**Background**

A consumer toy brand wants a hand-controlled mini drone in the shape of a flying saucer, for children from eight years up. There is no remote control. The child tosses it up, it hovers, and it is steered by holding a hand near it. It will be caught, dropped and flown into walls indoors. A contract manufacturer will make 200,000 a year. It is a cheap toy, so cost weighs heavily in every choice.

The manufacturer is an ordinary toy factory with a toolroom, plastics, decorating, packing and electronics assembly. It buys from the usual regional suppliers of metalwork, batteries, motors, textiles, packaging and components.

**Goals**

- Hold its height after a toss, and back away from a hand about 20 cm off on any side.
- Fly for 6 minutes on a charge, and recharge in half an hour.
- Look like a saucer, with coloured light visible all round.
- Keep a child's fingers off anything that spins.
- Stop when turned over, when the button is pressed or when a rotor jams.
- Let the returns centre change a battery or motor without soldering.

**Constraints**

- At most 135 mm across and 55 mm high, to suit the retail box.
- At most 45 g ready to fly, so that it does no harm when it hits someone.
- One rechargeable 3.7 V lithium supply, as covered by the brand's shipping approval.
- Charging from a standard micro USB plug, pushed home with up to 35 N.
- A power button that survives a 20 N push.
- A catching hand presses on the top with 10 N.
- Toy safety to EN 71, EN 62115 and ASTM F963.

# The design

**Lift, weight and the width of the saucer**

Weight comes first, because it sets the hovering current and so the flight time. The handling loads are 10 N on top, 35 N from the plug and 20 N on the button. The shell must take these without getting heavy.

To back away from a hand, the toy has to tilt its thrust to any side. One coaxial pair of 110 mm rotors would fit the 135 mm limit. Its disc is 9,500 mm², against 4,730 mm² for four rotors of 38.8 mm, so ideal hovering power would be about 30 % lower. But it needs hinged blades or vanes with servos, and such linkages are dear and fragile in a cheap toy. Four fixed propellers steer by speed alone. I take four and pay for it in flight time.

Going to the full 135 mm doesn't help. The shell's 20 g or so of plastic grows with the area, by about 5 g, which takes the toy from 39 to 44 g. With propellers scaled to match, hovering power changes by (44/39)^1.5 / 1.12 = 1.07, so it gets worse. I settle on a 120 mm rim and a height of 50 mm.

The motors stand on the diagonals at radius 32, which puts neighbouring shafts 45.3 mm apart. That leaves 6.5 mm between propeller tips and about 6 mm from a tip to the rim. A gear stage pays off only with a larger propeller, and there is little room for one, so each propeller is pressed straight onto its motor shaft.

The motor is a bought 6 × 15 mm brushed coreless type, wound for 65,000 rpm at 3.7 V, which makes 0.54 mN m per ampere. On a half-charged cell that sags to 3.0 V, I estimate 32,000 rpm, 15.5 g of lift and 0.72 mN m a rotor. At 1.4 A the motor makes 0.54 × 1.4 = 0.76 mN m, enough for the propeller with a little for friction. Four rotors lift 62 g, or 1.6 times the weight. If the cage costs 15 %, 1.35 times remains for arresting a toss. The motor's own bushes carry the shaft.

The cell is a 200 mAh pouch rated for 6 A, against an estimated 5.7 A at full throttle. That isn't enough: the limit of 1.5 A a motor, with 0.1 A for lamps and electronics, lets 6.1 A through. Either that limit must come down or the cell must be rated for more. Hovering takes about 2.9 A, so it lasts 0.2 / 2.9 h = 4.1 minutes. Six minutes needs at least 290 mAh: about 2.5 g more, and 3 mm more thickness on the same face. The lift reserve would fall to 62 × 0.85 / 41.5 = 1.27. Six minutes is asked for, so a larger cell must go in. At the full 45 g hovering takes 2.9 × (45/39)^1.5 = 3.6 A, so that means 360 mAh and about 4.4 g more. Only 1.3 g is then left for a heavier cage and a roomier belly, and a lift reserve of 62 × 0.85 / 45 = 1.17; whether both are enough has to be worked out.

**A cage that hands can close on**

A guard ring round each rotor would be lighter, but a hand catching from above would land on the blades. So a domed lattice covers all four, with its underside 11.8 mm above the propeller hubs. Four of its ribs are 3.6 mm wide and 2 mm deep. The rest are 1.5 mm either way, to let air in. Below rotor level run three rings only 1.1 mm wide. A closer mesh would keep fingers out better, but it would add weight and block air at the inlet and in the downwash.

The shell splits at the rim, 33 mm up. The lower frame is one piece: a belly for cell and board, four hollow arms, motor pods with legs, spokes, rings and the rim band. The rim is an upright channel, with a 0.9 mm band, a floor and an inner lip. It is stiffer than a plain band, and it holds a bought 5 mm lamp strip that shines through the translucent wall. Stays from the pods and struts from the spokes carry it. The cage stands on eight sockets just inside the rim. Four take its locating pins and four pass screws from below.

All moulded pieces are PP. ABS is stiffer, but at 1.05 against 0.9 g/cm³ it would add about 3 g, and PP takes repeated knocks better. At 200,000 a year steel moulds are plainly right for every plastic piece. They ask for draft, walls near 1 mm and few side actions. The cage has a straight pull. The frame needs two slides, for the windows in its pods and the charging port. Foam pads are die-cut, and the board is an ordinary etched and reflowed one.

**Seeing a hand with few parts**

Four infrared emitters round the rim would watch four sides at once. Two, front and rear, do the job if the toy yaws steadily at a turn a second, because each direction is then swept every half second. That saves two diodes, two tubes and their leads. The frame still has four cradles, since their struts also hold the rim.

A third emitter looks at the floor. One receiver, its dome standing out under the belly, serves floor and hand alike. Black tubes round the emitters keep stray light from it. The dome ends 0.9 mm above the floor, so a bought spacer passes landing blows to the board and spares the legs.

**The stack in the belly**

From the belly floor up come a foam pad, the 7 mm cell, another pad and the 0.8 mm board. The pads are squeezed to 1.1 mm and leave the pouch room to swell. The charging socket hangs under the board at the rear, and the button sits at the front. Pegs set the board's angle, and shoulders on the frame's ribs back its edge. The pegs have 0.1 mm of play and the shoulders 0.15 mm, so the pegs bend slightly before the shoulders take over. Two shoulders then bear 35 / (2 × 0.8 × 1.0) = 22 MPa, under the 30 MPa or so at which PP yields.

Motor leads turn under the cans, climb a groove in each pod and run along the hollow arm. Emitter and lamp leads run along the spokes, under clips. All of them end in keyed plugs pushed in from above.

**Building it and opening it**

Motors go into the frame first, then the emitter tubes, the cell with its pads, and the board. The lamp strip and plugs follow, the cell's plug last. The hub cover goes on in any of its four positions, and its screws come from below. Its caps close over the motor cans and take the rotors' thrust. Propellers are pressed on while each motor is backed through its pod's window, and the cage closes the toy. For service, take out four screws, lift the cage, pull the propellers and take out four more screws.

**Where it stands against the brief**

- Size: 121 mm over the cage's lugs, met. The height is 50 mm as drawn, but missed with the larger cell: on the same face, 360 mAh is 7 × 360 / 200 = 12.6 mm thick. A belly 5.6 mm deeper, on legs as much longer, makes 55.6 mm against 55. A cell with a larger face, or less room under the belly, has to be worked out.
- Mass: about 39.3 g as drawn, by adding up the pieces. Not yet shown to stay within 45 g with the larger cell, roomier belly and heavier cage: to be added up again, and weighed.
- Supply: met, one 3.7 V cell.
- Flight time: missed, about 4 minutes against 6.
- Recharge: narrowly missed. At 0.4 A I expect about nine tenths of a charge in half an hour. A 360 mAh cell needs over 0.36 / 0.5 = 0.72 A, so a cell and charger for that faster rate must be chosen, and their heat worked out. A computer's USB port may give only 0.5 A, so the instructions, still to be written, must ask for an adapter of at least 1 A.
- Hovering after a toss and backing away at 20 cm: to be tested.
- Drops and flights into walls: not shown. Moulded toys with the larger cell's weight have to be dropped and flown into walls before release.
- Saucer shape: met. Light all round: twelve diodes behind the band. Brightness to be tested.
- Fingers: missed. The gaps under the rotors reach 13.5 mm, and the lattice's larger windows are 9 mm or more across. This is the price of open airflow, and the main risk under the toy standards, which are still to be tested. Lattice and rings must close up until the standards' test finger can't reach a blade; the weight and lift this costs have to be worked out.
- Stops: the button holds the controller in reset without firmware. The turn-over and jam stops rely on firmware. To be tested.
- 10 N on top: missed on a single thin rib. On the crown, to be tested: as flat bars only 1.5 mm deep, the four broad ribs alone would see 2.5 N × 46 mm / 2 / 1.35 mm³ = 43 MPa, so they are 2 mm deep and see 2.5 × 46 / 2 / 2.4 = 24 MPa, under the 30 MPa or so at which PP yields. A fingertip's 10 N on one thin rib will bend it for good: its 0.56 mm³ section yields at about 17 N mm. The thin ribs' depth has to be worked out together with the mesh, which sets their span.
- Plug at 35 N and button at 20 N: the plastic seat holds, at 22 MPa and 20 / (2 × 0.8 × 1.0) = 12.5 MPa against about 30. The solder joints and the switch are to be tested.
- Repair without soldering: met for cell and motors.
- Cost: not costed. Parts, moulds and assembly have to be priced before the moulds are ordered.

The model below doesn't yet have the closer mesh, the deeper thin ribs or the larger cell with its charger. They hold up its release, since the moulds depend on them.

design.py (build123d, millimetres) builds the pieces and their assembly, and ends with product, the parts list, where each made piece names the folder of its shop programs. Its other words: bodies: what moves as one, the first standing still; joins: how the copies of a body hold; joints: a tree, each at 0 in the pose drawn; flexible: thin and springy; stops: copies that meet at the end of a range; cables: drawn only; order: each copy with the way it comes from, and how far; show: about six seconds of the product at work; yearly: how many are made in a year; spec: the ratings, loads, sizes and flows of such a product; drives: what moves each axis; balances: it walks, flies, swims or balances. Part 1 of 2:

FILE: design.py
"""Hand-controlled UFO mini drone: four coreless motors in a moulded saucer cage."""
import math

from build123d import *


RIM_R = 60
HEIGHT = 50
WALL = 1.0
DRAFT = 1  # degrees, on outer walls
RIB_DRAFT = 0.6  # degrees, on ribs, pods and the lattice
LEAD_IN = 0.3
DECK = 21.3  # top of the frame's rings and hub: the seam of the hub cover
QUARTERS = (0, 90, 180, 270)
DIAGONALS = (45, 135, 225, 315)
EYES = (270, 90)  # the cradles that carry an emitter: front and rear; the toy yaws all the time to sweep their beams round

# Upper cage
SEAM = 33  # between the cage and the rim band
DOME_R, SHOULDER_R, RING_OUT = 200, 14, 59.8  # the crown, the radius that turns it down, and where that ends on the seam
LATTICE_T, BROAD_T = 1.5, 2  # depth of the thin ribs and of the broad ones
RING_TOP, RING_IN = 35.6, 57.9
DISC_R, DISC_RIM = 11.5, 1.5
DIMPLE_D, DIMPLE_H = 1.6, 0.2  # on each broad rib, where the inner zigzag meets it
BROAD_W, THIN_W = 3.6, 1.5
WINDOW_R, FOOT_ROUND, RIB_ROUND = 0.55, 0.8, 0.4
STAR = (22, 14.6, 12)  # radii at which a zigzag meets the broad, the middle and the diagonal rib
INNER_ZIGZAG = (41, 29.5, 39.3)
OUTER_ZIGZAG = (60.5, 41.2, 55.5)
POST_ANGLE, POST_R = 22.5, 56.1
POST_D, POST_HEAD, POST_WEB, POST_TOP, POST_DRAFT = 3.3, 2.8, 2.2, 42, 1
PIN_POSTS, SCREW_POSTS = ([angle + side * POST_ANGLE for angle in QUARTERS] for side in (1, -1))  # pins locate the cage, screws hold it
PIN_D, PIN_L, PIN_PLAY, RIM_SCREW_L = 1.8, 2.7, 0.1, 8
LUG_W, LUG_H, LUG_OUT = 7, 1.2, 0.5

# Rim of the lower frame: a channel of band, floor and lip, in which the lamp strip stands
BAND_Z, BAND_T = 27, 0.9
RIM_IN, RIM_FLOOR, LIP_T, LIP_TOP = 57.3, 27.9, 0.75, 29.6
STRIP_R, STRIP_W, STRIP_T, STRIP_GAP = 58.1, 5, 0.2, 5
STRIP_Z = (LIP_TOP + SEAM) / 2  # the middle of what stands above the lip
STRIP_LEDS, STRIP_LED = 12, (0.7, 3.5, 2.8)  # 2835 diodes facing the band

# Lower frame
HUB_R, BELLY_Z, BELLY_ROUND = 18, 5.5, 1.6
COLLAR_R, ARM_W, ARM_Z, ARM_BLEND = 18.3, 7.4, 18.4, 5
MOTOR_R = 32
POD_R, POD_Z, POD_ROUND = 4.4, 7.4, 1.6
LEG_TOP_R, LEG_FOOT_R, LEG_ROUND = 2.2, 1.85, 0.6
POD_WINDOW = (3.8, 3.4, 10.9)  # width, height, z
MOTOR_Z, MOTOR_PRESS, MOTOR_LEDGE, MOTOR_LAND, MOTOR_RELIEF = 12.2, 0.1, 0.5, 2.6, 0.15  # the can stands on a ledge, gripped by a land without draft
GROOVE_W, GROOVE_R = 2, 4.1  # way of the motor's leads up the pod
RINGS = ((32.4, 2.6), (43.5, 2.6), (53.5, 1.8))  # radius, height
RING_W, RING_ROUND = 1.1, 0.35
STAY_W, STAY_T = 3.4, 1.7
STAY_ROOT = 3.3  # a stay deepens toward its pod
SPOKE_W, SPOKE_H, CHANNEL_W, CHANNEL_H = 4.6, 2, 2.9, 1
CLIP_R, CLIP_L, CLIP_GAP, CLIP_REACH, CLIP_T = 34.8, 3.6, 1.4, 2.1, 0.9
CRADLE_GAP, CRADLE_Z = 6.2, 18.6
CHEEK_FROM, CHEEK_TO, CHEEK_T, CHEEK_ROUND, STRUT_T = 47.5, 54, 1.1, 1.2, 0.9
SADDLE = (-2.7, 2.6)  # along the emitter, from its lugs
RELIEF = (49.5, 1.8, 3.2)  # radius, length, width of the opening in the saddle
BROW_R, BROW_Z, BROW_DROP = 57.5, 24.7, 1.1
SOCKET_D, SOCKET_TOP = 3.8, 31
SCREW_R, SCREW_D, SCREW_L, SCREW_HEAD = 23.2, 1.4, 6, (2.7, 1.15)
BOSS_D, PILOT_D, CLEAR_D = 3.2, 1.1, 1.6
BOSS_Z = DECK - 1.1  # the cover's bosses reach into the arms, for two diameters of full thread
RIB_T, RIB_L, RIB_OFFSET, CELL_PLAY = 1, 8, 6.8, 0.5
PEG_X, PEG_D, BOARD_PLAY = 13, 0.9, 0.15
DOWN_X, DOWN_HOLE = 13.4, 5.3  # receiver at +x, emitter at -x
PORT, PORT_FLAT = (8, 3.2), 0.28  # passes a micro USB B plug; the flat lets its grip come within 1.3 of the socket

# Hub cover
COVER_TOP, COVER_ROUND = 26.2, 1.2
CROWN_R, CROWN_H = 16.8, 2.1
VENT_W, VENTS = 1.2, ((5.6, 44), (8.1, 52), (10.8, 54), (15.3, 38))  # radius, degrees
ARM_VENTS, ARM_VENT = (18.2, 20.3), (3.6, 1)
FLUTE_W, FLUTE_H, FLUTE_FROM, FLUTE_TO = 1.3, 0.25, 4, 14
CAP_T, CAP_ROUND, CAP_PLAY = 0.9, 1.5, 0.1
NOTCH_W, NOTCH_R, NOTCH_Z = 2.2, 2.3, 25.8
HOLDER_L, WEB_T = 2.4, 0.8  # crossed ribs that hold the board down

# Coreless motor 6 x 15
CAN_D, CAN_L, SHAFT_D, SHAFT_OUT, NOSE_D, NOSE_H = 6, 15, 0.8, 4.5, 2.2, 0.5
CAN_TOP = MOTOR_Z + CAN_L

# Propellers
PROP_D, PROP_Z = 38.8, 28.5
PROP_BORE, PROP_PRESS = 0.86, 0.08  # three flats in the bore are crushed by the shaft, so that the hub is hardly stretched
SPINNER_D, SPINNER_H, SPINNER_ROUND, NECK_D, NECK_H = 4.8, 5.6, 1.5, 3.4, 1.1
BLADE_Z, BLADE_T, BLADE_EDGE, CAMBER, TIP_ROUND = 2.7, 0.9, 0.55, 0.025, 2.2
BLADE = ((1.2, 3.2, 31), (4.3, 4.7, 29), (7.4, 5.8, 25), (10.5, 6.5, 21), (13.6, 6.8, 17.5), (16.7, 6.7, 15), (19.8, 6.2, 13))  # radius, width, pitch angle
PROP_POSE = (12, 88, 80, -8)

# Infrared emitters and receiver
EYE_R, EYE_Z, EYE_TILT = 51, 23.2, 20  # the lugs' axis; the tube looks down by the tilt
TUBE_D, TUBE_FRONT, TUBE_BACK, TUBE_BORE = 6, 5.5, 6, 3.8
TAIL_D, TAIL_L = 4.9, 2.4
TRUNNION_D, TRUNNION_SPAN, TRUNNION_PLAY, TRUNNION_RAMP = 1.8, 7.4, 0.1, 1.1
DIODE_D, DIODE_L, DIODE_FLANGE, DIODE_PRESS = 3, 4.2, 3.8, 0.1  # T-1 package
TUBE_STEP = DIODE_L - DIODE_D / 2 - TUBE_BACK  # where the diode's seat ends
LAMP_D, LAMP_L, LAMP_FLANGE, LAMP_TOP = 5, 7.6, 5.8, 33  # T-1 3/4 package
FLANGE_T, LEG, LEG_PITCH, LEG_STUB = 1, 0.5, 2.54, 1
SLEEVE_D, SLEEVE_Z, SLEEVE_LEDGE, APERTURE = 5.7, 5.2, 6.7, 2.6  # the diode's flange lies on the ledge
SLEEVE_NOSE, SLEEVE_STEP, SLEEVE_SEAT, SLEEVE_BORE = 4.9, 1.5, 3, 4
RECEIVER_Z, RECEIVER_PITCH = 0.9, 1.7  # its dome stands out under the belly, and sees the floor and all round
SPACER_D, SPACER_BORE = 5.5, 4.1

# Cell, pads and board
CELL, CELL_PCM = (20, 22, 7), 2
PAD_W, PAD_T, PAD_SQUEEZED, PAD_ROUND = CELL[0], 1.5, 1.1, 1
CELL_Z = BELLY_Z + WALL + PAD_SQUEEZED
BOARD_R, BOARD_T, BOARD_TAB = 16, 0.8, (9, 15.9)
BOARD_Z = CELL_Z + CELL[2] + PAD_SQUEEZED
BOARD_TOP = BOARD_Z + BOARD_T
SLEEVE_L = BOARD_Z - SLEEVE_Z
SPACER_L = BOARD_Z - RECEIVER_Z - LAMP_L - FLANGE_T
LEG_THROUGH = 0.4  # clipped legs stand so far beyond the board; none does over the cell
SWITCH, SWITCH_Y, SWITCH_PITCH = (6, 3.5, 3.5), -13.25, 4.5
BUTTON_D, BUTTON_L, BUTTON_TRAVEL = 2.4, 5.2, 0.25
BUTTON_Y, BUTTON_Z = SWITCH_Y - SWITCH[1] / 2, BOARD_TOP + SWITCH[2] / 2
USB, USB_Y, USB_BACK, USB_MOUTH = (7.5, 4.7, 2.5), 13.2, 1.6, (6.9, 1.85)  # micro USB B receptacle
USB_LEGS, USB_TABS = (2.5, -1.46, 0.85), (3.5, 1.24, 0.6, 1.3)  # x, y and size of the holes for its shell
USB_Z = BOARD_Z - USB[2] / 2
LEG_HOLE, PEG_HOLE = 0.8, 1.1
LEAD_NOTCH, LEAD_NOTCH_W = (4.4, -13.8), 2.4  # the cell's lead comes up through the board's edge

# Keyed plugs, all pushed in from above
# Pitch, width beyond the contacts, depth, height, and how far the body's middle lies off the footprint's origin
FLAT_PLUG = (1.2, 1.8, 4.5, 1.4, -0.27)  # Pico-EZmate pattern, 3 A a contact: its leads leave level, toward -y
UPRIGHT_PLUG = (0.8, 2.2, 2, 1.75, 0.1)  # SUR pattern, 0.5 A a contact: its leads leave upward
SOCKET_WALL, SOCKET_FLOOR, PLUG_KEY, PLUG_PROUD = 0.45, 0.35, 0.5, (0.15, 0.9)
MOTOR_SOCKET_R = 13
SOCKETS = {  # x, y and turn on the board
    **{f"motor {k + 1}": (MOTOR_SOCKET_R * math.cos(math.radians(angle)), MOTOR_SOCKET_R * math.sin(math.radians(angle)), angle - 90) for k, angle in enumerate(DIAGONALS)},
    "cell": (0, -8.4, 180), "strip": (0, 8.6, 0), "rim emitter 1": (-8, -0.3, 0), "rim emitter 2": (0, 4.6, 0),
}
THIN_LEAD, THICK_LEAD, LEAD_BEND = 0.6, 0.7, 2.3

LOW = (Align.CENTER, Align.CENTER, Align.MIN)
HIGH = (Align.CENTER, Align.CENTER, Align.MAX)
OUTWARD = (Align.MIN, Align.CENTER)


def polar(radius, angle, across=0.0):
    """The point at that radius and angle, moved across to the left."""
    c, s = math.cos(math.radians(angle)), math.sin(math.radians(angle))
    return radius * c - across * s, radius * s + across * c


def lean(height, angle=DRAFT):
    return height * math.tan(math.radians(angle))


def turned(angles):
    return Locations(*[Rot(0, 0, angle) for angle in angles])


def corners(sketch, *points):
    return [sketch.vertices().sort_by_distance((x, y, 0))[0] for x, y in points]


def drafted(outline, height, angle):
    """A level outline drawn up or down by height, narrowing as it goes."""
    z, way, prisms = outline.faces()[0].center().Z, (0, 0, math.copysign(1, height)), []
    for region in outline.faces():
        with BuildPart() as prism:
            extrude(region, abs(height), dir=way)
            draft([face for face in prism.faces() if abs(face.normal_at().Z) < 0.5], Plane((0, 0, z), z_dir=way), angle)
        prisms.append(prism.part)
    return prisms


def mirrored(x, y):
    return [(x, y), (-x, y), (-x, -y), (x, -y)]


HOLDERS = mirrored(PEG_X, RIB_OFFSET) + mirrored(RIB_OFFSET, PEG_X)


# ---------------------------------------------------------------- upper cage

def dome_section(depth, inside):
    """Half section of all that lies under the dome, that deep below its skin, out to the radius inside at the seam."""
    centre, arm = HEIGHT - DOME_R, DOME_R - SHOULDER_R
    to_seam = math.hypot(RING_OUT, SEAM - centre)
    angle = math.degrees(math.atan2(SEAM - centre, RING_OUT) + math.acos((arm**2 + to_seam**2 - SHOULDER_R**2) / (2 * arm * to_seam)))
    across, up = polar(arm, angle)  # the shoulder's centre
    up += centre
    radius = SHOULDER_R - depth
    dx, dz = polar(radius, angle)
    crown_end = (across + dx, up + dz)
    if inside is None:
        foot = (across + math.sqrt(radius**2 - (SEAM - up) ** 2), SEAM)
    else:
        foot = (inside, up + math.sqrt(radius**2 - (inside - across) ** 2))
    with BuildSketch(Plane.XZ) as section:
        with BuildLine():
            RadiusArc((0, HEIGHT - depth), crown_end, DOME_R - depth)
            RadiusArc(crown_end, foot, radius)
            Polyline(foot, *([] if inside is None else [(inside + lean(foot[1] - SEAM), SEAM)]), (0, SEAM), (0, HEIGHT - depth))
        make_face()
    return section.sketch


def lattice_windows():
    """The seven openings between a broad rib along x and the diagonal rib, as solids that reach down to the ring."""
    reach = RIM_R + 4
    bars = [((0, 0), polar(reach + 2, 0), BROAD_W), ((0, 0), polar(reach + 2, 45), THIN_W), (polar(STAR[1], POST_ANGLE), polar(reach + 2, POST_ANGLE), THIN_W),
            (polar(STAR[0], 0), polar(STAR[2], 45), THIN_W)]
    for broad, middle, diagonal in (INNER_ZIGZAG, OUTER_ZIGZAG):
        bars += [(polar(middle, POST_ANGLE), polar(broad, 0), THIN_W), (polar(middle, POST_ANGLE), polar(diagonal, 45), THIN_W)]
    with BuildSketch(Plane.XY.offset(HEIGHT)) as plan:
        Polygon((0, 0), polar(reach, 0), polar(reach, POST_ANGLE), polar(reach, 45), align=None)
        Circle(DISC_R, mode=Mode.SUBTRACT)
        for start, end, width in bars:
            way = Vector(end) - Vector(start)
            with Locations(Location(start, math.degrees(math.atan2(way.Y, way.X)))):
                Rectangle(way.length, width, align=OUTWARD, mode=Mode.SUBTRACT)
    windows = []
    for face in plan.sketch.faces():
        inner = [v for v in face.vertices() if math.hypot(v.X, v.Y) < RING_IN]
        with BuildPart() as window:
            if len(inner) < len(face.vertices()):  # it opens onto the ring, where the ribs' feet are rounded
                add(drafted(face, RING_TOP - HEIGHT, RIB_DRAFT))
                fillet(window.edges().group_by(Axis.Z)[0], FOOT_ROUND)
            add(drafted(face.fillet_2d(WINDOW_R, inner), RING_TOP - HEIGHT, RIB_DRAFT), mode=Mode.INTERSECT if window.part else Mode.ADD)
        windows.append(window.part)
    return windows


def post():
    """A post under a middle rib, webbed to the ring; its head swells the rib, and its foot stands on a socket of the frame."""
    seat = Rot(0, 0, POST_ANGLE) * Pos(POST_R, 0)
    with BuildPart() as head:
        with Locations(seat * Pos(0, 0, RING_TOP)):
            Cone(POST_HEAD / 2, POST_HEAD / 2 - lean(POST_TOP - RING_TOP, 2 * POST_DRAFT), POST_TOP - RING_TOP, align=LOW)
        revolve(dome_section(RIB_ROUND / 2, None), Axis.Z, mode=Mode.INTERSECT)
    with BuildPart() as body:
        with BuildSketch(Plane.XY.offset(POST_TOP), mode=Mode.PRIVATE) as plan:
            with Locations(seat):
                Circle(POST_D / 2)
                Rectangle(POST_D, POST_WEB, align=OUTWARD)
        add(drafted(plan.sketch, SEAM - POST_TOP, POST_DRAFT))
        revolve(dome_section(LATTICE_T, RING_IN), Axis.Z, mode=Mode.INTERSECT)
        add(head.part)
        with Locations(seat * Pos(0, 0, SOCKET_TOP)):
            Cone(*(POST_D / 2 - lean(POST_TOP - z, POST_DRAFT) for z in (SOCKET_TOP, SEAM)), SEAM - SOCKET_TOP, align=LOW)
    return body.part


def keel():
    """What makes a broad rib deeper than the thin ones, along -x; it is drawn too wide, and the windows trim it flush."""
    with BuildPart() as body:
        with BuildSketch(Plane.XY.offset(HEIGHT), mode=Mode.PRIVATE) as plan:
            with Locations((DISC_RIM - DISC_R, 0)):
                Rectangle(RIM_R, BROAD_W + WALL, align=(Align.MAX, Align.CENTER))
        add(drafted(plan.sketch, RING_TOP - WALL - HEIGHT, RIB_DRAFT))
        revolve(dome_section(LATTICE_T / 2, None), Axis.Z, mode=Mode.INTERSECT)
        revolve(dome_section(BROAD_T, None), Axis.Z, mode=Mode.SUBTRACT)
    return body.part


def pilot(depth):
    """The hole for a thread-forming screw that comes from below, with its lead-in."""
    with BuildPart() as hole:
        Cylinder(PILOT_D / 2, depth, align=LOW)
        Cone(PILOT_D / 2 + 0.2, PILOT_D / 2, 0.2, align=LOW)
    return hole.part


def cage_room_section(depth):
    """Half section of the room under the cage. The disc is thinned inside its rim, to a flat for the ejector pin"""
    radius, top, low = DISC_R - DISC_RIM, HEIGHT - WALL, HEIGHT - 2 * WALL
    with BuildSketch(Plane.XZ) as section:
        add(Plane.XZ.to_local_coords(dome_section(depth, RING_IN)))
        Polygon((0, low), (radius, low), (radius - 3 * WALL, top), (0, top), align=None)
    return section.sketch


def make_upper_cage():
    windows = lattice_windows()
    with BuildPart() as lug:
        with BuildSketch(Plane.XY.offset(SEAM)):
            with Locations((RIM_R + LUG_OUT, 0)):
                RectangleRounded(2.4, LUG_W, 0.6, align=(Align.MAX, Align.CENTER))
        extrude(amount=LUG_H, taper=3)
    with BuildPart() as cage:
        revolve(dome_section(0, None), Axis.Z)
        revolve(cage_room_section(LATTICE_T), Axis.Z, mode=Mode.SUBTRACT)
        with turned(QUARTERS):
            add(keel())
            add(windows + [window.mirror(Plane.XZ) for window in windows], mode=Mode.SUBTRACT)
        skin = [cage.faces().filter_by(kind).sort_by(lambda face: face.bounding_box(optimal=False).max.Z)[-1] for kind in (GeomType.SPHERE, GeomType.TORUS)]
        crown_edges, shoulder_edges = (set(face.edges()) for face in skin)
        fillet([edge for edge in crown_edges ^ shoulder_edges if abs((edge @ 0.5).Y) > 0.01 and (edge @ 0.5).Z > SEAM + 1], RIB_ROUND)
        with turned(QUARTERS + DIAGONALS):
            add(post())
        with turned(PIN_POSTS):
            add(lug.part)
            with Locations((POST_R, 0, SOCKET_TOP)):
                Cylinder(PIN_D / 2, PIN_L, align=HIGH)
        chamfer(cage.edges().group_by(Axis.Z)[0], LEAD_IN)
        with turned(SCREW_POSTS), Locations((POST_R, 0, SOCKET_TOP)):
            add(pilot(BAND_Z + RIM_SCREW_L + 0.6 - SOCKET_TOP), mode=Mode.SUBTRACT)
        with Locations((0, 0, HEIGHT - DOME_R)), turned(QUARTERS), Locations(Rot(0, math.degrees(math.asin(INNER_ZIGZAG[0] / DOME_R)), 0) * Pos(0, 0, DOME_R - DIMPLE_H)):
            Cone(DIMPLE_D / 2 - DIMPLE_H, DIMPLE_D / 2 + DIMPLE_H, 2 * DIMPLE_H, align=LOW, mode=Mode.SUBTRACT)
    return cage.part


# ---------------------------------------------------------------- lower frame

def star(inset, z):
    """Outline of the hub and its four arms, that far inside the skin."""
    reach = MOTOR_R if inset == 0 else MOTOR_R - GROOVE_R + 0.3
    with BuildSketch(Plane.XY.offset(z)) as outline:
        Circle(COLLAR_R - inset)
        with turned(DIAGONALS):
            Rectangle(reach, ARM_W - 2 * inset, align=OUTWARD)
        fillet([v for v in outline.vertices() if math.hypot(v.X, v.Y) < COLLAR_R + 1 and abs(v.Y) > 1], ARM_BLEND + inset)
    return outline.sketch


def belly(inset):
    """The cup under the hub, or with inset the room in it."""
    top, floor = HUB_R - inset, BELLY_Z + inset
    with BuildPart() as cup:
        with Locations((0, 0, floor)):
            Cone(top - lean(DECK - floor), top, DECK - floor, align=LOW)
        fillet(cup.edges().group_by(Axis.Z)[0], BELLY_ROUND - inset)
    return cup.part


def pod():
    """A motor pod with its leg and the rib that covers the leads, on the x axis."""
    foot = POD_R - lean(DECK - POD_Z, RIB_DRAFT)
    with BuildPart() as body:
        with BuildSketch(Plane.XZ.shift_origin((MOTOR_R, 0, 0))) as half:
            Polygon((0, 0), (LEG_FOOT_R, 0), (LEG_TOP_R, POD_Z), (foot, POD_Z), (POD_R, DECK), (0, DECK), align=None)
            fillet(corners(half, (foot, POD_Z)), POD_ROUND)
            fillet(corners(half, (LEG_FOOT_R, 0)), LEG_ROUND)
        revolve(axis=Axis((MOTOR_R, 0, 0), (0, 0, 1)))
        with BuildSketch(Plane.XY.offset(DECK), mode=Mode.PRIVATE) as rib:
            with Locations((MOTOR_R - GROOVE_R - WALL, 0)):
                RectangleRounded(POD_R, GROOVE_W + 2 * WALL, 1.2, align=OUTWARD)
        add(drafted(rib.sketch, POD_Z + 0.4 - DECK, RIB_DRAFT))
    return body.part


def pod_room():
    """The motor's seat, the room under it where the leads turn, their groove and the leg's core"""
    seat, floor = (CAN_D - MOTOR_PRESS) / 2, POD_Z + WALL
    under, land_top = seat - MOTOR_LEDGE, MOTOR_Z + MOTOR_LAND
    mouth = seat + MOTOR_RELIEF + lean(DECK - land_top)
    with BuildPart() as room:
        with BuildSketch(Plane.XZ.shift_origin((MOTOR_R, 0, 0))):
            Polygon((0, WALL), (LEG_FOOT_R - WALL, WALL), (LEG_TOP_R - WALL, floor), (under - lean(MOTOR_Z - floor), floor), (under, MOTOR_Z), (seat, MOTOR_Z),
                    (seat, land_top), (seat + MOTOR_RELIEF, land_top + LEAD_IN), (mouth, DECK - LEAD_IN), (mouth + LEAD_IN, DECK), (0, DECK), align=None)
        revolve(axis=Axis((MOTOR_R, 0, 0), (0, 0, 1)))
        with BuildSketch(Plane.XY.offset(DECK), mode=Mode.PRIVATE) as groove:
            with Locations((MOTOR_R - GROOVE_R - 0.1, 0)):
                RectangleRounded(GROOVE_R - 1.2, GROOVE_W + 0.2, 0.4, align=OUTWARD)
        add(drafted(groove.sketch, floor + 0.4 - DECK, RIB_DRAFT))
    return room.part


def side_openings(side):
    """The windows of the two front (side -1) or rear (+1) pods, and at the rear the charging port, each run outward."""
    x, y = polar(MOTOR_R, 45)
    width, height, z = POD_WINDOW
    with BuildPart() as openings:
        with BuildSketch(Plane.XZ.offset(-side * y)):
            with Locations((x, z), (-x, z)):
                RectangleRounded(width, height, 0.8)
        extrude(amount=-side * 2 * POD_R)
        if side > 0:
            with BuildSketch(Plane.XZ.offset(-(HUB_R - 3))):
                with Locations((0, USB_Z)):
                    RectangleRounded(*PORT, 0.8)
            extrude(amount=-2 * POD_R)
            with BuildSketch(Plane.YZ):
                low, out = 2 * USB_Z - ARM_Z, HUB_R - 3 + 2 * POD_R
                Polygon(*[(HUB_R - lean(DECK - level) - PORT_FLAT, level) for level in (ARM_Z, low)], (out, low), (out, ARM_Z), align=None)
            extrude(amount=PORT[0] / 2, both=True)
    return openings.part


def drafted_slab(middle, thick, angle):
    """All that lies within a wall along x: upright to the deck, and from there up thinner by the angle, or thicker if that is negative."""
    half, top = thick / 2, thick / 2 - lean(BAND_Z - DECK, angle)
    with BuildPart() as slab:
        with BuildSketch(Plane.YZ):
            with Locations((middle, 0)):
                Polygon((-half, 0), (half, 0), (half, DECK), (top, BAND_Z), (-top, BAND_Z), (-half, DECK), align=None)
        extrude(amount=RIM_R)
    return slab.part


def stay(start, middle, thick, root, end):
    """A bar that runs out from start, where it is root deep, and rises to the rim; its underside ends in the points of end."""
    knee, low = RINGS[2][0], DECK - STAY_T
    with BuildPart() as bar:
        with BuildSketch(Plane.XZ.offset(-middle)) as side:
            Polygon((start, DECK - root), (knee + 0.8, low), *end, (RIM_IN, BAND_Z), (knee - 0.3, DECK), (start, DECK), align=None)
            fillet(corners(side, (knee + 0.8, low)), 2)
        extrude(amount=thick, both=True)
        add(drafted_slab(middle, thick, -RIB_DRAFT), mode=Mode.INTERSECT)
    return bar.part


def under_eye(along):
    """Side view: the point under the emitter tube, so far along it from its lugs."""
    x, z = polar(along, -EYE_TILT, -TUBE_D / 2)
    return EYE_R + x, EYE_Z + z


def trunnion_slots():
    """The arches in a cradle's cheeks, which the tube's lugs snap under."""
    half, depth = TRUNNION_D / 2 + TRUNNION_PLAY, EYE_Z - CRADLE_Z
    with BuildPart() as slots:
        with BuildSketch(Plane.XZ.offset(CRADLE_GAP / 2), Plane.XZ.offset(-CRADLE_GAP / 2 - CHEEK_T)):
            with Locations((EYE_R, EYE_Z)):
                Circle(half)
                Polygon((-half, 0), (-half - lean(depth), -depth), (half + lean(depth), -depth), (half, 0), align=None)
        extrude(amount=CHEEK_T)
    return slots.part


def clip_window():
    """The opening under a wire clip's finger, through which it is moulded."""
    depth = SPOKE_H + CLIP_GAP
    with BuildSketch(Plane.XY.offset(DECK - SPOKE_H)) as mouth:
        with Locations((CLIP_R, (CHANNEL_W - CLIP_REACH) / 2)):
            Rectangle(CLIP_L + 0.2, CLIP_REACH + 0.2)
    return drafted(mouth.sketch, depth, DRAFT)[0]


def wire_channel():
    with BuildPart() as channel:
        with Locations((HUB_R - 2, 0, DECK)):
            Box(CHEEK_FROM - HUB_R, CHANNEL_W, CHANNEL_H, align=(Align.MIN, Align.CENTER, Align.MAX))
    return channel.part


def wire_clip():
    """A post on the spoke's rail, with a finger over the channel."""
    with BuildPart() as clip:
        with BuildSketch(Plane.XY.offset(DECK), mode=Mode.PRIVATE) as plan:
            with Locations((CLIP_R, SPOKE_W / 2)):
                Rectangle(CLIP_L, (SPOKE_W - CHANNEL_W) / 2 + CLIP_REACH, align=(Align.CENTER, Align.MAX))
        add(drafted(plan.sketch, CLIP_GAP + CLIP_T, DRAFT))
        fillet(clip.edges().group_by(Axis.Z)[-1].sort_by(Axis.Y)[-1], 0.6)
    return clip.part


def cradle():
    """Floor and saddle, two cheeks with their struts to the rim, and the brow that is arched over the tube's mouth."""
    start, low, side = RINGS[1][0] - RING_W / 2 - 0.2, DECK - SPOKE_H, (CRADLE_GAP + CHEEK_T) / 2
    back, front = under_eye(SADDLE[0]), under_eye(SADDLE[1])
    underside = [(start, DECK), (start, low), (front[0] - 2, low), (front[0], CRADLE_Z)]
    with BuildPart() as cheek:
        with BuildSketch(Plane.XZ) as outline:
            Polygon(*underside, (CHEEK_TO - 0.6, CRADLE_Z), (CHEEK_TO, DECK - STAY_T + 0.2), (CHEEK_TO - 0.1, BAND_Z), (CHEEK_FROM + 0.1, BAND_Z), (CHEEK_FROM, DECK), align=None)
            fillet(corners(outline, (CHEEK_FROM, BAND_Z), (CHEEK_TO, BAND_Z)), CHEEK_ROUND)
        extrude(amount=-CRADLE_GAP)
        add(drafted_slab(side, CHEEK_T, RIB_DRAFT), mode=Mode.INTERSECT)
        add(stay(EYE_R, side, STRUT_T, STAY_T, [(BROW_R + WALL, BROW_Z + 0.8), (BROW_R + WALL, BAND_Z)]))
    with BuildPart() as brow:
        with BuildSketch(Plane.XY.offset(BAND_Z), mode=Mode.PRIVATE) as plan:
            with Locations((BROW_R, 0)):
                Rectangle(WALL, 2 * side, align=OUTWARD)
        add(drafted(plan.sketch, BROW_Z - BROW_DROP - BAND_Z, RIB_DRAFT))
        with BuildSketch(Plane.YZ):
            with Locations((0, BROW_Z)):
                Circle(CRADLE_GAP / 2 + 0.3, align=(Align.CENTER, Align.MAX))
        extrude(amount=RIM_R, mode=Mode.SUBTRACT)
    with BuildPart() as body:
        with BuildSketch(Plane.XZ):
            Polygon(*underside, front, back, (back[0] - 1, DECK - CHANNEL_H), (start + WALL, DECK - CHANNEL_H), (start + WALL, DECK), align=None)
        extrude(amount=CRADLE_GAP / 2, both=True)
        with Locations((RELIEF[0], 0, DECK)):
            Box(*RELIEF[1:], 2 * SPOKE_H + 2, mode=Mode.SUBTRACT)
        add([cheek.part, cheek.part.mirror(Plane.XZ), brow.part])
        add(trunnion_slots(), mode=Mode.SUBTRACT)
    return body.part


def spoke():
    """A spoke along x with its wire clip, ending in an emitter's cradle."""
    with BuildPart() as bar:
        with Locations((HUB_R - WALL / 2, 0, DECK)):
            Box(RINGS[1][0] - HUB_R, SPOKE_W, SPOKE_H, align=(Align.MIN, Align.CENTER, Align.MAX))
        add([wire_clip(), cradle()])
    return bar.part


def button_notch():
    """The power button drops in through the forked root of the front spoke."""
    with BuildPart() as notch:
        with BuildSketch(Plane.XZ.offset(-BUTTON_Y)):
            with Locations((0, BUTTON_Z)):
                Circle(CHANNEL_W / 2)
                Rectangle(CHANNEL_W, DECK - BUTTON_Z, align=(Align.CENTER, Align.MIN))
        extrude(amount=BUTTON_L + 0.5)
    return notch.part


def hub_room():
    """The inside of the belly and of the hollow arms."""
    with BuildPart() as room:
        add(belly(WALL))
        add(drafted(star(WALL, DECK), ARM_Z + WALL - DECK, DRAFT))
        with turned(DIAGONALS):
            add(pod_room())
    return room.part


def rim():
    """The band that takes the knocks, with the groove for the lamp strip behind it and the sockets that the cage's posts stand on."""
    lip, band = lean(LIP_TOP - RIM_FLOOR, RIB_DRAFT), lean(SEAM - RIM_FLOOR)
    groove_in, groove_out, bore = RIM_IN + LIP_T, RIM_R - BAND_T, (PIN_D + PIN_PLAY) / 2
    with BuildPart() as ring:
        with BuildSketch(Plane.XZ) as section:
            Polygon((RIM_IN, BAND_Z), (RIM_R, BAND_Z), (RIM_R - lean(SEAM - BAND_Z, RIB_DRAFT), SEAM), (groove_out + band, SEAM), (groove_out, RIM_FLOOR), (groove_in, RIM_FLOOR),
                    (groove_in - lip, LIP_TOP), (RIM_IN + lean(LIP_TOP - BAND_Z, RIB_DRAFT), LIP_TOP), align=None)
            fillet(corners(section, (groove_out, RIM_FLOOR), (groove_in - lip, LIP_TOP)), LEAD_IN)
        revolve(axis=Axis.Z)
        with turned(PIN_POSTS + SCREW_POSTS), Locations((POST_R, 0, BAND_Z)):
            Cone(SOCKET_D / 2, SOCKET_D / 2 - lean(SOCKET_TOP - BAND_Z), SOCKET_TOP - BAND_Z, align=LOW)
        with turned(PIN_POSTS), Locations((POST_R, 0, SOCKET_TOP)):
            Cone(bore, bore + lean(PIN_L + LEAD_IN), PIN_L + LEAD_IN, align=HIGH, mode=Mode.SUBTRACT)
            Cone(bore, bore + LEAD_IN, LEAD_IN, align=HIGH, mode=Mode.SUBTRACT)
        with turned(SCREW_POSTS), Locations((POST_R, 0, SOCKET_TOP)):
            Cone(CLEAR_D / 2, CLEAR_D / 2 + lean(SOCKET_TOP - BAND_Z), SOCKET_TOP - BAND_Z, align=HIGH, mode=Mode.SUBTRACT)
        with BuildSketch(Plane.XY.offset(RIM_FLOOR)):  # a stop for each end of the lamp strip
            with Locations(*row(0, (groove_in + groove_out) / 2, STRIP_GAP - LIP_T - 0.4, 2, "x")):
                Rectangle(LIP_T, groove_out - groove_in + LIP_T)
        extrude(amount=WALL, taper=DRAFT)
    return ring.part


def hub_fittings():
    """Bosses for the cover's screws, and ribs that fence the cell in and carry the board: pegs clock it, shoulders take the push of plug and button"""
    root, seat = BELLY_Z + WALL / 2, BOARD_R + BOARD_PLAY
    thick = RIB_T + 2 * lean(BOARD_Z - root, RIB_DRAFT)
    with BuildPart() as fittings:
        with BuildSketch(Plane.XY.offset(root), mode=Mode.PRIVATE) as roots:
            with Locations(*mirrored(CELL[0] / 2 + CELL_PLAY + RIB_L / 2, RIB_OFFSET)):
                Rectangle(RIB_L, thick)
            with Locations((0, -CELL_PCM / 2)), Locations(*mirrored(RIB_OFFSET, CELL[1] / 2 + CELL_PLAY + RIB_L / 2)):
                Rectangle(thick, RIB_L)
        add(drafted(roots.sketch, BOARD_TOP + LEAD_IN - root, RIB_DRAFT))
        with BuildSketch(Plane.XZ):
            Polygon((0, BOARD_Z), (seat, BOARD_Z), (seat, BOARD_TOP), (seat + LEAD_IN, BOARD_TOP + LEAD_IN), (0, BOARD_TOP + LEAD_IN), align=None)
        revolve(axis=Axis.Z, mode=Mode.SUBTRACT)
        with BuildSketch(Plane.XY.offset(root), mode=Mode.PRIVATE) as fence:  # between the cell and the charging socket
            with Locations((0, (CELL[1] - CELL_PCM) / 2 + CELL_PLAY)):
                Rectangle(2 * RIB_OFFSET, RIB_T, align=(Align.CENTER, Align.MIN))
        add(drafted(fence.sketch, CELL_Z + CELL[2] + 0.2 - root, RIB_DRAFT))
        add(belly(WALL / 2), mode=Mode.INTERSECT)
        with Locations(*[(x, y, BOARD_Z) for x, y in mirrored(PEG_X, RIB_OFFSET)]):
            Cone(PEG_D / 2, PEG_D / 2 - 0.08, BOARD_T - 0.05, align=LOW)
        with Locations((0, 0, ARM_Z + WALL)), PolarLocations(SCREW_R, 4, DIAGONALS[0]):
            Cylinder(BOSS_D / 2, BOSS_Z - ARM_Z - WALL, align=LOW)
    return fittings.part


def make_lower_frame():
    with BuildPart() as frame:
        with BuildSketch(Plane.XZ):
            for radius, height in RINGS:
                with Locations((radius, DECK)):
                    RectangleRounded(RING_W, height, RING_ROUND, align=(Align.CENTER, Align.MAX))
        revolve(axis=Axis.Z)
        with Locations((0, 0, DECK)), PolarLocations(RINGS[2][0], 4):  # the outer ring stops at each cradle
            Box(TUBE_D, CRADLE_GAP + WALL, TUBE_D, mode=Mode.SUBTRACT)
        add([belly(0), *drafted(star(0, DECK), ARM_Z - DECK, DRAFT)])
        with turned(DIAGONALS):
            add([pod(), stay(MOTOR_R + POD_R - WALL, 0, STAY_W, STAY_ROOT, [(RIM_R - BAND_T / 2, BAND_Z)])])
        with turned(QUARTERS):
            add(spoke())
            add([wire_channel(), clip_window()], mode=Mode.SUBTRACT)
        add([hub_room(), button_notch(), side_openings(-1), side_openings(1)], mode=Mode.SUBTRACT)
        add([rim(), hub_fittings()])
        with Locations((DOWN_X, 0, BELLY_Z), (-DOWN_X, 0, BELLY_Z)):
            Cylinder(DOWN_HOLE / 2, 2 * WALL + 0.2, mode=Mode.SUBTRACT)
        with Locations((0, 0, DECK)), PolarLocations(SCREW_R, 4, DIAGONALS[0]):
            Hole(CLEAR_D / 2, DECK - ARM_Z + 0.5)
    return frame.part


# ---------------------------------------------------------------- hub cover

def crown(depth):
    """The low dome on the hub cover, that deep under its skin."""
    radius = (CROWN_R**2 + CROWN_H**2) / (2 * CROWN_H) - depth
    top, base = COVER_TOP + CROWN_H - depth, CROWN_R - depth
    edge = (base, top - radius + math.sqrt(radius**2 - base**2))
    with BuildPart() as dome:
        with BuildSketch(Plane.XZ):
            with BuildLine():
                RadiusArc((0, top), edge, radius)
                Polyline(edge, (base, edge[1] - WALL / 2), (0, edge[1] - WALL / 2), (0, top))
            make_face()
        revolve(axis=Axis.Z)
    return dome.part


def cover_room():
    """The inside of the cover and of its four caps."""
    bore = CAN_D / 2 + CAP_PLAY
    with BuildPart() as room:
        add(drafted(star(WALL, DECK), COVER_TOP - WALL - DECK, DRAFT))
        add(crown(WALL))
        with Locations((0, 0, DECK)), PolarLocations(MOTOR_R, 4, DIAGONALS[0]):
            Cone(bore + lean(CAN_TOP - DECK, RIB_DRAFT), bore, CAN_TOP - DECK, align=LOW)
            Cone(bore + LEAD_IN + 0.1, bore, LEAD_IN + 0.1, align=LOW)
            with Locations((-GROOVE_R + 1, 0)):
                Box(2, GROOVE_W + 0.2, 2, align=LOW)
        with Locations((0, 0, DECK)), PolarLocations(COLLAR_R - WALL / 2, 4):  # the spokes' wires pass under the skirt
            Box(2 * WALL, CHANNEL_W, CLIP_GAP, align=LOW)
        with BuildSketch(Plane.XY.offset(COVER_TOP), mode=Mode.PRIVATE) as webs:  # tie each board holder to the skirt
            with turned(QUARTERS), Locations((PEG_X, RIB_OFFSET), (PEG_X, -RIB_OFFSET)):
                Rectangle(COLLAR_R - PEG_X, WEB_T, align=OUTWARD)
        add(drafted(webs.sketch, DECK + CLIP_GAP - COVER_TOP, RIB_DRAFT), mode=Mode.SUBTRACT)
    return room.part


def make_hub_cover():
    cap_top = CAN_TOP + CAP_T
    with BuildPart() as cap:
        with Locations((MOTOR_R, 0, DECK)):
            Cone(POD_R, POD_R - lean(cap_top - DECK), cap_top - DECK, align=LOW)
        fillet(cap.edges().group_by(Axis.Z)[-1], CAP_ROUND)
        with Locations((MOTOR_R, 0, NOTCH_Z)), PolarLocations(NOTCH_R, 3, -90, 270):
            Box(POD_R, NOTCH_W, POD_R, align=(Align.MIN, Align.CENTER, Align.MIN), mode=Mode.SUBTRACT)
    with BuildPart() as flutes:
        with BuildSketch(Plane.XY.offset(COVER_TOP)):
            with PolarLocations((FLUTE_FROM + FLUTE_TO) / 2, 4, DIAGONALS[0]):
                SlotOverall(FLUTE_TO - FLUTE_FROM, FLUTE_W)
        extrude(amount=2 * CROWN_H)
        add(crown(FLUTE_H), mode=Mode.SUBTRACT)
    with BuildPart() as cover:
        add(drafted(star(0, DECK), COVER_TOP - DECK, DRAFT))
        fillet([e for e in cover.edges().group_by(Axis.Z)[-1] if math.hypot(e.center().X, e.center().Y) < MOTOR_R - 1], COVER_ROUND)
        with Locations((0, 0, DECK)), PolarLocations(MOTOR_R, 4, DIAGONALS[0]):
            Cylinder(POD_R - 0.5, POD_R + 2, align=LOW, mode=Mode.SUBTRACT)
        add(crown(0))
        with turned(DIAGONALS):
            add(cap.part)
        add(cover_room(), mode=Mode.SUBTRACT)
        add(flutes.part, mode=Mode.SUBTRACT)
        with BuildSketch(Plane.XY.offset(COVER_TOP - 2 * WALL)):
            for radius, span in VENTS:
                for angle in QUARTERS:
                    SlotArc(Edge.make_circle(radius, start_angle=angle - span / 2, end_angle=angle + span / 2), VENT_W)
            for radius in ARM_VENTS:
                with PolarLocations(radius, 4, DIAGONALS[0]):
                    SlotOverall(*ARM_VENT, rotation=90)
            Circle(LAMP_D / 2 + CAP_PLAY)
            with PolarLocations(MOTOR_R, 4, DIAGONALS[0]):
                Circle(NOSE_D / 2 + 0.2)
        extrude(amount=CROWN_H + 3 * WALL, mode=Mode.SUBTRACT)
        boss_h = COVER_TOP - WALL - BOSS_Z
        with Locations((0, 0, BOSS_Z)), PolarLocations(SCREW_R, 4, DIAGONALS[0]):  # screw bosses
            Cone(BOSS_D / 2 - lean(boss_h), BOSS_D / 2, boss_h, align=LOW)
            add(pilot(boss_h), mode=Mode.SUBTRACT)
        with BuildSketch(Plane.XY.offset(COVER_TOP - 0.1), mode=Mode.PRIVATE) as holders:  # one over each rib of the frame, so that the cover fits all four ways round
            with Locations(*HOLDERS):
                Rectangle(HOLDER_L, RIB_T)
                Rectangle(RIB_T, HOLDER_L)
        add(drafted(holders.sketch, BOARD_TOP - COVER_TOP + 0.1, RIB_DRAFT))
    return cover.part


# ---------------------------------------------------------------- propellers

def camber_line(x, y, pitch, hand):
    """A point on the middle surface of the blade along +x; hand 1 turns anticlockwise, seen from above."""
    return Vector(x, y, BLADE_Z + hand * lean(y, pitch) - CAMBER * y * y)


def propeller(hand):
    sections = []
    for x, width, pitch in BLADE:
        ribs = [(camber_line(x, y, pitch, hand), Vector(0, 0, t / 2)) for y, t in ((-width / 2, BLADE_EDGE), (0, BLADE_T), (width / 2, BLADE_EDGE))]
        upper, lower = [p + t for p, t in ribs], [p - t for p, t in ribs]
        sections.append(Face(Wire([Edge.make_three_point_arc(*upper), Edge.make_line(upper[2], lower[2]), Edge.make_three_point_arc(*lower[::-1]), Edge.make_line(lower[0], upper[0])])))
    with BuildPart() as blade:
        loft(sections)
        with BuildSketch():
            RectangleRounded(PROP_D, max(row[1] for row in BLADE) + 0.3, TIP_ROUND)
        extrude(amount=SPINNER_H, mode=Mode.INTERSECT)
    grip = (SHAFT_D - PROP_PRESS) / 2
    with BuildPart() as prop:
        with BuildSketch(Plane.YZ) as half:
            Polygon((0, 0), (NECK_D / 2, 0), (SPINNER_D / 2, NECK_H), (SPINNER_D / 2, SPINNER_H), (0, SPINNER_H), align=None)
            fillet(corners(half, (SPINNER_D / 2, SPINNER_H)), SPINNER_ROUND)
        revolve(axis=Axis.Z)
        with turned((0, 180)):
            add(blade.part)
        with BuildSketch():
            Circle(PROP_BORE / 2)
            RegularPolygon(grip, 3, major_radius=False, mode=Mode.INTERSECT)
        extrude(amount=CAN_TOP + SHAFT_OUT - PROP_Z, mode=Mode.SUBTRACT)
        Cone(grip + LEAD_IN, grip - 0.05, LEAD_IN + 0.05, align=LOW, mode=Mode.SUBTRACT)
    return prop.part


def make_propeller_a():
    """Turns clockwise, seen from above."""
    return propeller(-1)


def make_propeller_b():
    """Turns anticlockwise."""
    return propeller(1)


# ---------------------------------------------------------------- emitters' tubes, pads, board

def tube_room():
    """The emitter tube's bore: the diode's seat at the rear, and the throat that narrows its beam."""
    seat = (DIODE_D - DIODE_PRESS) / 2
    with BuildPart() as room:
        with BuildSketch(Plane.XZ):
            Polygon((0, -TUBE_BACK), (seat, -TUBE_BACK), (seat, TUBE_STEP), (TUBE_BORE / 2 - lean(TUBE_FRONT - TUBE_STEP), TUBE_STEP + 0.5), (TUBE_BORE / 2, TUBE_FRONT), (0, TUBE_FRONT), align=None)
        revolve(axis=Axis.Z)
    return room.part


def make_emitter_tube():
    radius, half, span = TUBE_D / 2, TRUNNION_D / 2, TRUNNION_SPAN / 2
    with BuildPart() as lugs:  # ramped below to part the cradle's cheeks, square above to stay under their arches
        with BuildSketch():
            Polygon((-TRUNNION_D, -span), (half - TRUNNION_RAMP, -span), (half + 0.1, 0.05 - radius), (half + 0.1, radius - 0.05), (half - TRUNNION_RAMP, span), (-TRUNNION_D, span), align=None)
        extrude(amount=TRUNNION_D, both=True)
        Cylinder(half, 2 * TUBE_D, rotation=(90, 0, 0), mode=Mode.INTERSECT)
    with BuildPart() as tube:
        with BuildSketch(Plane.XZ) as section:
            nose = (radius - lean(TUBE_FRONT, RIB_DRAFT), TUBE_FRONT)
            Polygon((0, -TUBE_BACK), (TAIL_D / 2, -TUBE_BACK), (radius - lean(TUBE_BACK - TAIL_L, RIB_DRAFT), TAIL_L - TUBE_BACK), (radius, 0), nose, (0, TUBE_FRONT), align=None)
            fillet(corners(section, nose), LEAD_IN)
        revolve(axis=Axis.Z)
        add(lugs.part)
        add(tube_room(), mode=Mode.SUBTRACT)
    return tube.part


def sleeve_room():
    seat = (DIODE_D - DIODE_PRESS) / 2
    with BuildPart() as room:
        with BuildSketch(Plane.XZ):
            Polygon((0, 0), (APERTURE / 2, 0), (seat, SLEEVE_LEDGE - SLEEVE_SEAT), (seat, SLEEVE_LEDGE - 0.2), (seat + 0.2, SLEEVE_LEDGE), (SLEEVE_BORE / 2, SLEEVE_LEDGE),
                    (SLEEVE_BORE / 2 + lean(SLEEVE_L - SLEEVE_LEDGE), SLEEVE_L), (0, SLEEVE_L), align=None)
        revolve(axis=Axis.Z)
    return room.part


def make_emitter_sleeve():
    """Screens the downward emitter from the receiver: it shuts in the diode's flange and back, up to the board"""
    radius, nose = SLEEVE_D / 2, SLEEVE_NOSE / 2
    with BuildPart() as sleeve:
        with BuildSketch(Plane.XZ):
            Polygon((0, 0), (nose - LEAD_IN, 0), (nose, LEAD_IN), (nose, SLEEVE_STEP), (radius - lean(SLEEVE_L - SLEEVE_STEP), SLEEVE_STEP), (radius, SLEEVE_L), (0, SLEEVE_L), align=None)
        revolve(axis=Axis.Z)
        add(sleeve_room(), mode=Mode.SUBTRACT)
    return sleeve.part


def make_cell_pad():
    """Self-adhesive foam, one over each whole face of the pouch; the two take up a tenth of swelling at half their free thickness"""
    with BuildPart() as pad:
        with BuildSketch():
            RectangleRounded(PAD_W, PAD_W, PAD_ROUND)
        extrude(amount=PAD_T)
    return pad.part


def row(x, y, pitch, count, along="y"):
    steps = [(k - (count - 1) / 2) * pitch for k in range(count)]
    return [(x, y + step) if along == "y" else (x + step, y) for step in steps]


# Plated holes for the legs of the parts that are pieces of their own: size, places
TERMINALS = {
    "lamp": (LEG_HOLE, row(0, 0, LEG_PITCH, 2)),
    "down emitter": (LEG_HOLE, row(-DOWN_X, 0, LEG_PITCH, 2)),
    "receiver": (LEG_HOLE, row(DOWN_X, 0, RECEIVER_PITCH, 3)),
    "switch": (LEG_HOLE, row(0, SWITCH_Y, SWITCH_PITCH, 2, "x")),
}


def board_outline():
    with BuildSketch() as outline:
        Circle(BOARD_R)
        Rectangle(*BOARD_TAB, align=(Align.CENTER, Align.MIN))  # straight edge for the charging socket
        split(bisect_by=Plane.XZ.offset(-BOARD_TAB[1]), keep=Keep.TOP)
        with Locations(LEAD_NOTCH):
            RectangleRounded(LEAD_NOTCH_W, 2 * LEAD_NOTCH_W, 0.6, align=(Align.CENTER, Align.MAX), mode=Mode.SUBTRACT)
    return outline.sketch


def make_main_board():
    with BuildPart() as board:
        with BuildSketch():
            add(board_outline())
            for size, places in (*TERMINALS.values(), (PEG_HOLE, mirrored(PEG_X, RIB_OFFSET)), (USB_LEGS[2], row(0, USB_Y + USB_LEGS[1], 2 * USB_LEGS[0], 2, "x"))):
                with Locations(*places):
                    Circle(size / 2, mode=Mode.SUBTRACT)
            with Locations(*row(0, USB_Y + USB_TABS[1], 2 * USB_TABS[0], 2, "x")):
                SlotOverall(USB_TABS[3], USB_TABS[2], rotation=90, mode=Mode.SUBTRACT)
        extrude(amount=BOARD_T)
    return board.part


# ---------------------------------------------------------------- bought parts

def make_motor_can():
    with BuildPart() as can:
        Cylinder(CAN_D / 2, CAN_L, align=HIGH)
        fillet(can.edges().group_by(Axis.Z)[-1], 0.4)
        Cylinder(NOSE_D / 2, NOSE_H, align=LOW)  # the front bush
        with Locations((0, 0, -CAN_L)):
            Cylinder(CAN_D / 2 - 0.5, 0.8, mode=Mode.SUBTRACT)  # the brush cap lies inside the rim
        with PolarLocations(CAN_D * 0.3, 3, 90):
            Hole(0.35, 0.6)
        with Locations((0, 0, NOSE_H)):
            Hole(SHAFT_D / 2 + 0.03, CAN_L - 1.5)
    return can.part


def make_motor_shaft():
    with BuildPart() as shaft:
        with Locations((0, 0, SHAFT_OUT)):
            Cylinder(SHAFT_D / 2, SHAFT_OUT + CAN_L - 3, align=HIGH)
        chamfer(shaft.edges().group_by(Axis.Z)[-1], 0.1)
    return shaft.part


def leaded(diameter, length, flange, legs, pitch=LEG_PITCH, count=2):
    """A round epoxy package: its lens rises from the flange's face at z = 0, its legs hang below the flange."""
    with BuildPart() as package:
        Cylinder(diameter / 2, length - diameter / 2, align=LOW)
        with Locations((0, 0, length - diameter / 2)):
            Sphere(diameter / 2)
        Cylinder(flange / 2, FLANGE_T, align=HIGH)
        with Locations(*[(x, y, -FLANGE_T) for x, y in row(0, 0, pitch, count)]):
            Box(LEG, LEG, legs, align=HIGH)
    return package.part


def make_centre_lamp():
    """Its legs are cut to length first and stand on the soldering pallet, so they end flush with the board over the cell."""
    return leaded(LAMP_D, LAMP_L, LAMP_FLANGE, LAMP_TOP - LAMP_L - FLANGE_T - BOARD_Z)


def make_rim_emitter():
    return leaded(DIODE_D, DIODE_L, DIODE_FLANGE, LEG_STUB)


def make_down_emitter():
    return leaded(DIODE_D, DIODE_L, DIODE_FLANGE, BOARD_TOP + LEG_THROUGH - SLEEVE_Z - SLEEVE_LEDGE - FLANGE_T)


def make_receiver():
    return leaded(LAMP_D, LAMP_L, LAMP_FLANGE, BOARD_TOP + LEG_THROUGH - RECEIVER_Z - LAMP_L - FLANGE_T, RECEIVER_PITCH, 3)


def make_receiver_spacer():
    """Passes a blow on the receiver's dome to the board, between two holders of the cover, and spares its legs"""
    with BuildPart() as spacer:
        Cylinder(SPACER_D / 2, SPACER_L, align=LOW)
        Cylinder(SPACER_BORE / 2, SPACER_L, align=LOW, mode=Mode.SUBTRACT)
    return spacer.part


def plug(family, ways):
    """The housing on a lead's end, as it sits in its socket; one corner is notched for the socket's key"""
    pitch, beyond, depth, height, middle = family
    with BuildPart() as housing:
        with BuildSketch(Plane.XY.offset(SOCKET_FLOOR)) as plan:
            with Locations((0, middle)):
                Rectangle(ways * pitch + beyond - 2 * SOCKET_WALL, depth - 2 * SOCKET_WALL)
            with Locations(plan.vertices().group_by(Axis.Y)[-1].sort_by(Axis.X)[0]):
                Rectangle(2 * PLUG_KEY, 2 * PLUG_KEY, mode=Mode.SUBTRACT)
        extrude(amount=height + PLUG_PROUD[family is UPRIGHT_PLUG] - SOCKET_FLOOR)
    return housing.part


def socket(family, ways):
    """The surface-mount tray that a plug is pushed into"""
    pitch, beyond, depth, height, middle = family
    with BuildPart() as tray:
        with Locations((0, middle)):
            Box(ways * pitch + beyond, depth, height, align=LOW)
        add(plug(family, ways), mode=Mode.SUBTRACT)
        if family is FLAT_PLUG:
            with Locations((0, middle - depth / 2, SOCKET_FLOOR)):
                Box(ways * pitch, depth, height, align=LOW, mode=Mode.SUBTRACT)
    return tray.part


def make_motor_socket():
    return socket(FLAT_PLUG, 2)


def make_motor_plug():
    return plug(FLAT_PLUG, 2)


def make_cell_socket():
    return socket(FLAT_PLUG, 5)


def make_cell_plug():
    return plug(FLAT_PLUG, 5)


def make_emitter_socket():
    return socket(UPRIGHT_PLUG, 2)


def make_emitter_plug():
    return plug(UPRIGHT_PLUG, 2)


def make_strip_socket():
    return socket(UPRIGHT_PLUG, 3)


def make_strip_plug():
    return plug(UPRIGHT_PLUG, 3)

def make_switch_body():
    with BuildPart() as body:
        Box(*SWITCH, align=LOW)
        with Locations((0, -SWITCH[1] / 2, SWITCH[2] / 2)):
            Cylinder(BUTTON_D / 2 + 0.05, 2 * (2 + BUTTON_TRAVEL), rotation=(90, 0, 0), mode=Mode.SUBTRACT)
        with Locations(*row(0, 0, SWITCH_PITCH, 2, "x")):
            Box(LEG, LEG, BOARD_T + LEG_THROUGH, align=HIGH)
    return body.part


def make_switch_button():
    with BuildPart() as button:
        with BuildSketch(Plane.XZ.offset(-2)):
            Circle(BUTTON_D / 2)
        extrude(amount=BUTTON_L + 2)
        fillet(button.edges().group_by(Axis.Y)[0], LEAD_IN)
    return button.part


def make_charge_socket():
    """Hangs under z = 0 with its mouth toward +y"""
    with BuildPart() as shell:
        with BuildSketch(Plane.XZ.offset(USB_BACK)):
            RectangleRounded(USB[0], USB[2], 0.4, align=(Align.CENTER, Align.MAX))
        extrude(amount=-USB[1])
        with BuildSketch(Plane.XZ.offset(USB_BACK - USB[1])):
            with Locations((0, -USB[2] / 2)):
                RectangleRounded(*USB_MOUTH, 0.3)
                with Locations((0, -0.2)):
                    Rectangle(4.4, 0.55, mode=Mode.SUBTRACT)  # the contact tongue
        extrude(amount=3.5, mode=Mode.SUBTRACT)
        with Locations(*[(x, y, -0.3) for x, y in (*row(0, USB_LEGS[1], 2 * USB_LEGS[0], 2, "x"), *row(0, USB_TABS[1], 2 * USB_TABS[0], 2, "x"))]):
            Box(0.3, 0.28, BOARD_T + 0.3, align=LOW)
    return shell.part


def make_cell():
    """Pouch cell, with its protection board under tape at the -y end"""
    width, length, thick = CELL
    with BuildPart() as cell:
        Box(width, length - CELL_PCM, thick, align=LOW)
        fillet(cell.edges().filter_by(Axis.Y), 1.5)
        with Locations((0, -length / 2, thick / 2)):
            Box(width - 3, CELL_PCM, thick - 1.5)
    return cell.part


def make_lamp_strip():
    """Bent round in the rim's groove, with its ends at +y; the cage's ring keeps it from rising over the lip."""
    gap = math.degrees(STRIP_GAP / STRIP_R)
    with BuildPart() as strip:
        with BuildSketch(Plane.XZ.rotated((0, 0, 90 + gap / 2))):
            with Locations((STRIP_R, RIM_FLOOR)):
                Rectangle(STRIP_T, STRIP_W, align=(Align.MIN, Align.MIN))
        revolve(axis=Axis.Z, revolution_arc=360 - gap)
        with Locations((0, 0, RIM_FLOOR + STRIP_W / 2)), PolarLocations(STRIP_R + STRIP_T + STRIP_LED[0] / 2 - 0.05, STRIP_LEDS, 180 / STRIP_LEDS):
            Box(STRIP_LED[0] + 0.1, *STRIP_LED[1:])
    return strip.part


def tapping_screw(length):
    head, high = SCREW_HEAD
    with BuildPart() as screw:
        with BuildSketch(Plane.XZ) as half:
            Polygon((0, -length), (0.15, -length), (SCREW_D / 2, 1.1 - length), (SCREW_D / 2, 0), (head / 2, 0), (head / 2, high), (0, high), align=None)
            fillet(corners(half, (head / 2, high)), 0.5)
        revolve(axis=Axis.Z)
        with Locations((0, 0, high)), turned((0, 90)):
            Box(1.4, 0.35, 0.6, align=HIGH, mode=Mode.SUBTRACT)
    return screw.part


def make_screw():
    return tapping_screw(SCREW_L)


def make_rim_screw():
    return tapping_screw(RIM_SCREW_L)


def at_socket(name):
    x, y, turn = SOCKETS[name]
    return Pos(x, y, BOARD_TOP) * Rot(0, 0, turn)


def at_motor(k, z, turn=0):
    return Pos(*polar(MOTOR_R, DIAGONALS[k]), z) * Rot(0, 0, turn)


def at_eye(angle, along=0):
    return Rot(0, 0, angle) * Pos(EYE_R, 0, EYE_Z) * Rot(0, 90 + EYE_TILT, 0) * Pos(0, 0, along)


def wire(diameter, colour, angle, side, way):
    """A lead through points (outward, across, z) and their headings, along the arm or spoke at that angle."""
    place = lambda out, across, z: [*polar(out, angle, side * across), z]
    return {"d": diameter, "finish": f"{colour} pvc", "through": [["frame", place(*point), place(*heading)] for point, heading in way]}


def flat_plug_loop(radius, across):
    """A lead's slack: inward over the flat plug of a socket at that radius, and round into its inner end."""
    _, _, depth, height, middle = FLAT_PLUG
    face, z = radius + middle - depth / 2 + SOCKET_WALL, BOARD_TOP + (SOCKET_FLOOR + height + PLUG_PROUD[0]) / 2
    return [((face, across, z + 2 * LEAD_BEND), (-1, 0, 0)), ((face - LEAD_BEND, across, z + LEAD_BEND), (0, 0, -1)), ((face, across, z), (1, 0, 0))]


def upright_plug_drop(out, across, z):
    """A lead that comes inward at the height z turns down into an upright plug."""
    top = BOARD_TOP + UPRIGHT_PLUG[3] + PLUG_PROUD[1]
    return [((out + z - top, across, z), (-1, 0, 0)), ((out, across, top), (0, 0, -1))]


def motor_leads(k):
    """Out of the can's rear cap, up the pod's groove, and along the arm past the screw boss to its plug."""
    groove = MOTOR_R - GROOVE_R + 0.55
    way = [((groove + 4, 0.5, MOTOR_Z + 0.4), (0, 0, -1)), ((groove + 2, 0.5, MOTOR_Z - 1.8), (-1, 0, 0)), ((groove, 0.45, MOTOR_Z + 0.4), (0, 0, 1)),
           ((groove, 0.45, DECK - 2), (0, 0, 1)), ((groove - 2.2, 0.9, DECK + 0.2), (-1, 0.35, 0)), ((SCREW_R, BOSS_D / 2 + 0.5, DECK + 0.2), (-1, 0, 0)),
           *flat_plug_loop(MOTOR_SOCKET_R, FLAT_PLUG[0] / 2)]
    return [wire(THIN_LEAD, colour, DIAGONALS[k], side, way) for side, colour in zip((1, -1), ("red", "blue") if k % 2 else ("white", "black"))]  # red and white are plus


def emitter_lead(k, side, colour):
    """From a leg of the diode down to the spoke, under its clip and the cover's skirt, and over the other leads to its plug."""
    out, up = polar(-TUBE_BACK - FLANGE_T - LEG_STUB, -EYE_TILT)
    back, z, high, half = polar(-1, -EYE_TILT), DECK + (-0.3, 0.6)[k], DECK + 2, side * UPRIGHT_PLUG[0] / 2
    x, y, _ = SOCKETS[f"rim emitter {k + 1}"]
    along, across = polar(x, -EYES[k], y + UPRIGHT_PLUG[4])
    way = [((EYE_R + out, side * LEG_PITCH / 2, EYE_Z + up), (back[0], 0, back[1])), ((CLIP_R + 4.7, 2 * half, (EYE_Z + up + z) / 2 + 0.3), (-0.5, -0.1 * side, -0.85)), ((CLIP_R + 0.8, half, z), (-1, 0, 0)),
           ((HUB_R - WALL, half, z), (-1, 0, 0)), *upright_plug_drop(along, across + half, high)]
    return wire(THICK_LEAD, colour, EYES[k], 1, way)


def strip_lead(k, colour):
    """Loops from the strip's end down to the rear spoke, and runs in its channel and under its clip to its plug."""
    z = DECK - CHANNEL_H + 0.45
    way = [((*polar(STRIP_R, 7), STRIP_Z + k), (-0.6, 0.8, 0)), ((52, 13.5 + k, 30 + 0.6 * k), (-0.75, 0.2, -0.6)), ((46.5, 12 + 0.6 * k, 25.8 - 0.5 * k), (-0.7, -0.55, -0.45)),
           ((41.4 - 0.4 * k, 2.3 + 0.5 * k, DECK + 1.2), (-0.7, -0.65, -0.2)), ((CLIP_R + 0.8, 0.7 * k, z), (-1, 0, 0)), ((HUB_R, 0.7 * k, z), (-1, 0, 0)),
           *upright_plug_drop(SOCKETS["strip"][1] + UPRIGHT_PLUG[4], UPRIGHT_PLUG[0] * k, DECK + 0.2)]
    return wire(THIN_LEAD, colour, EYES[1], 1, way)
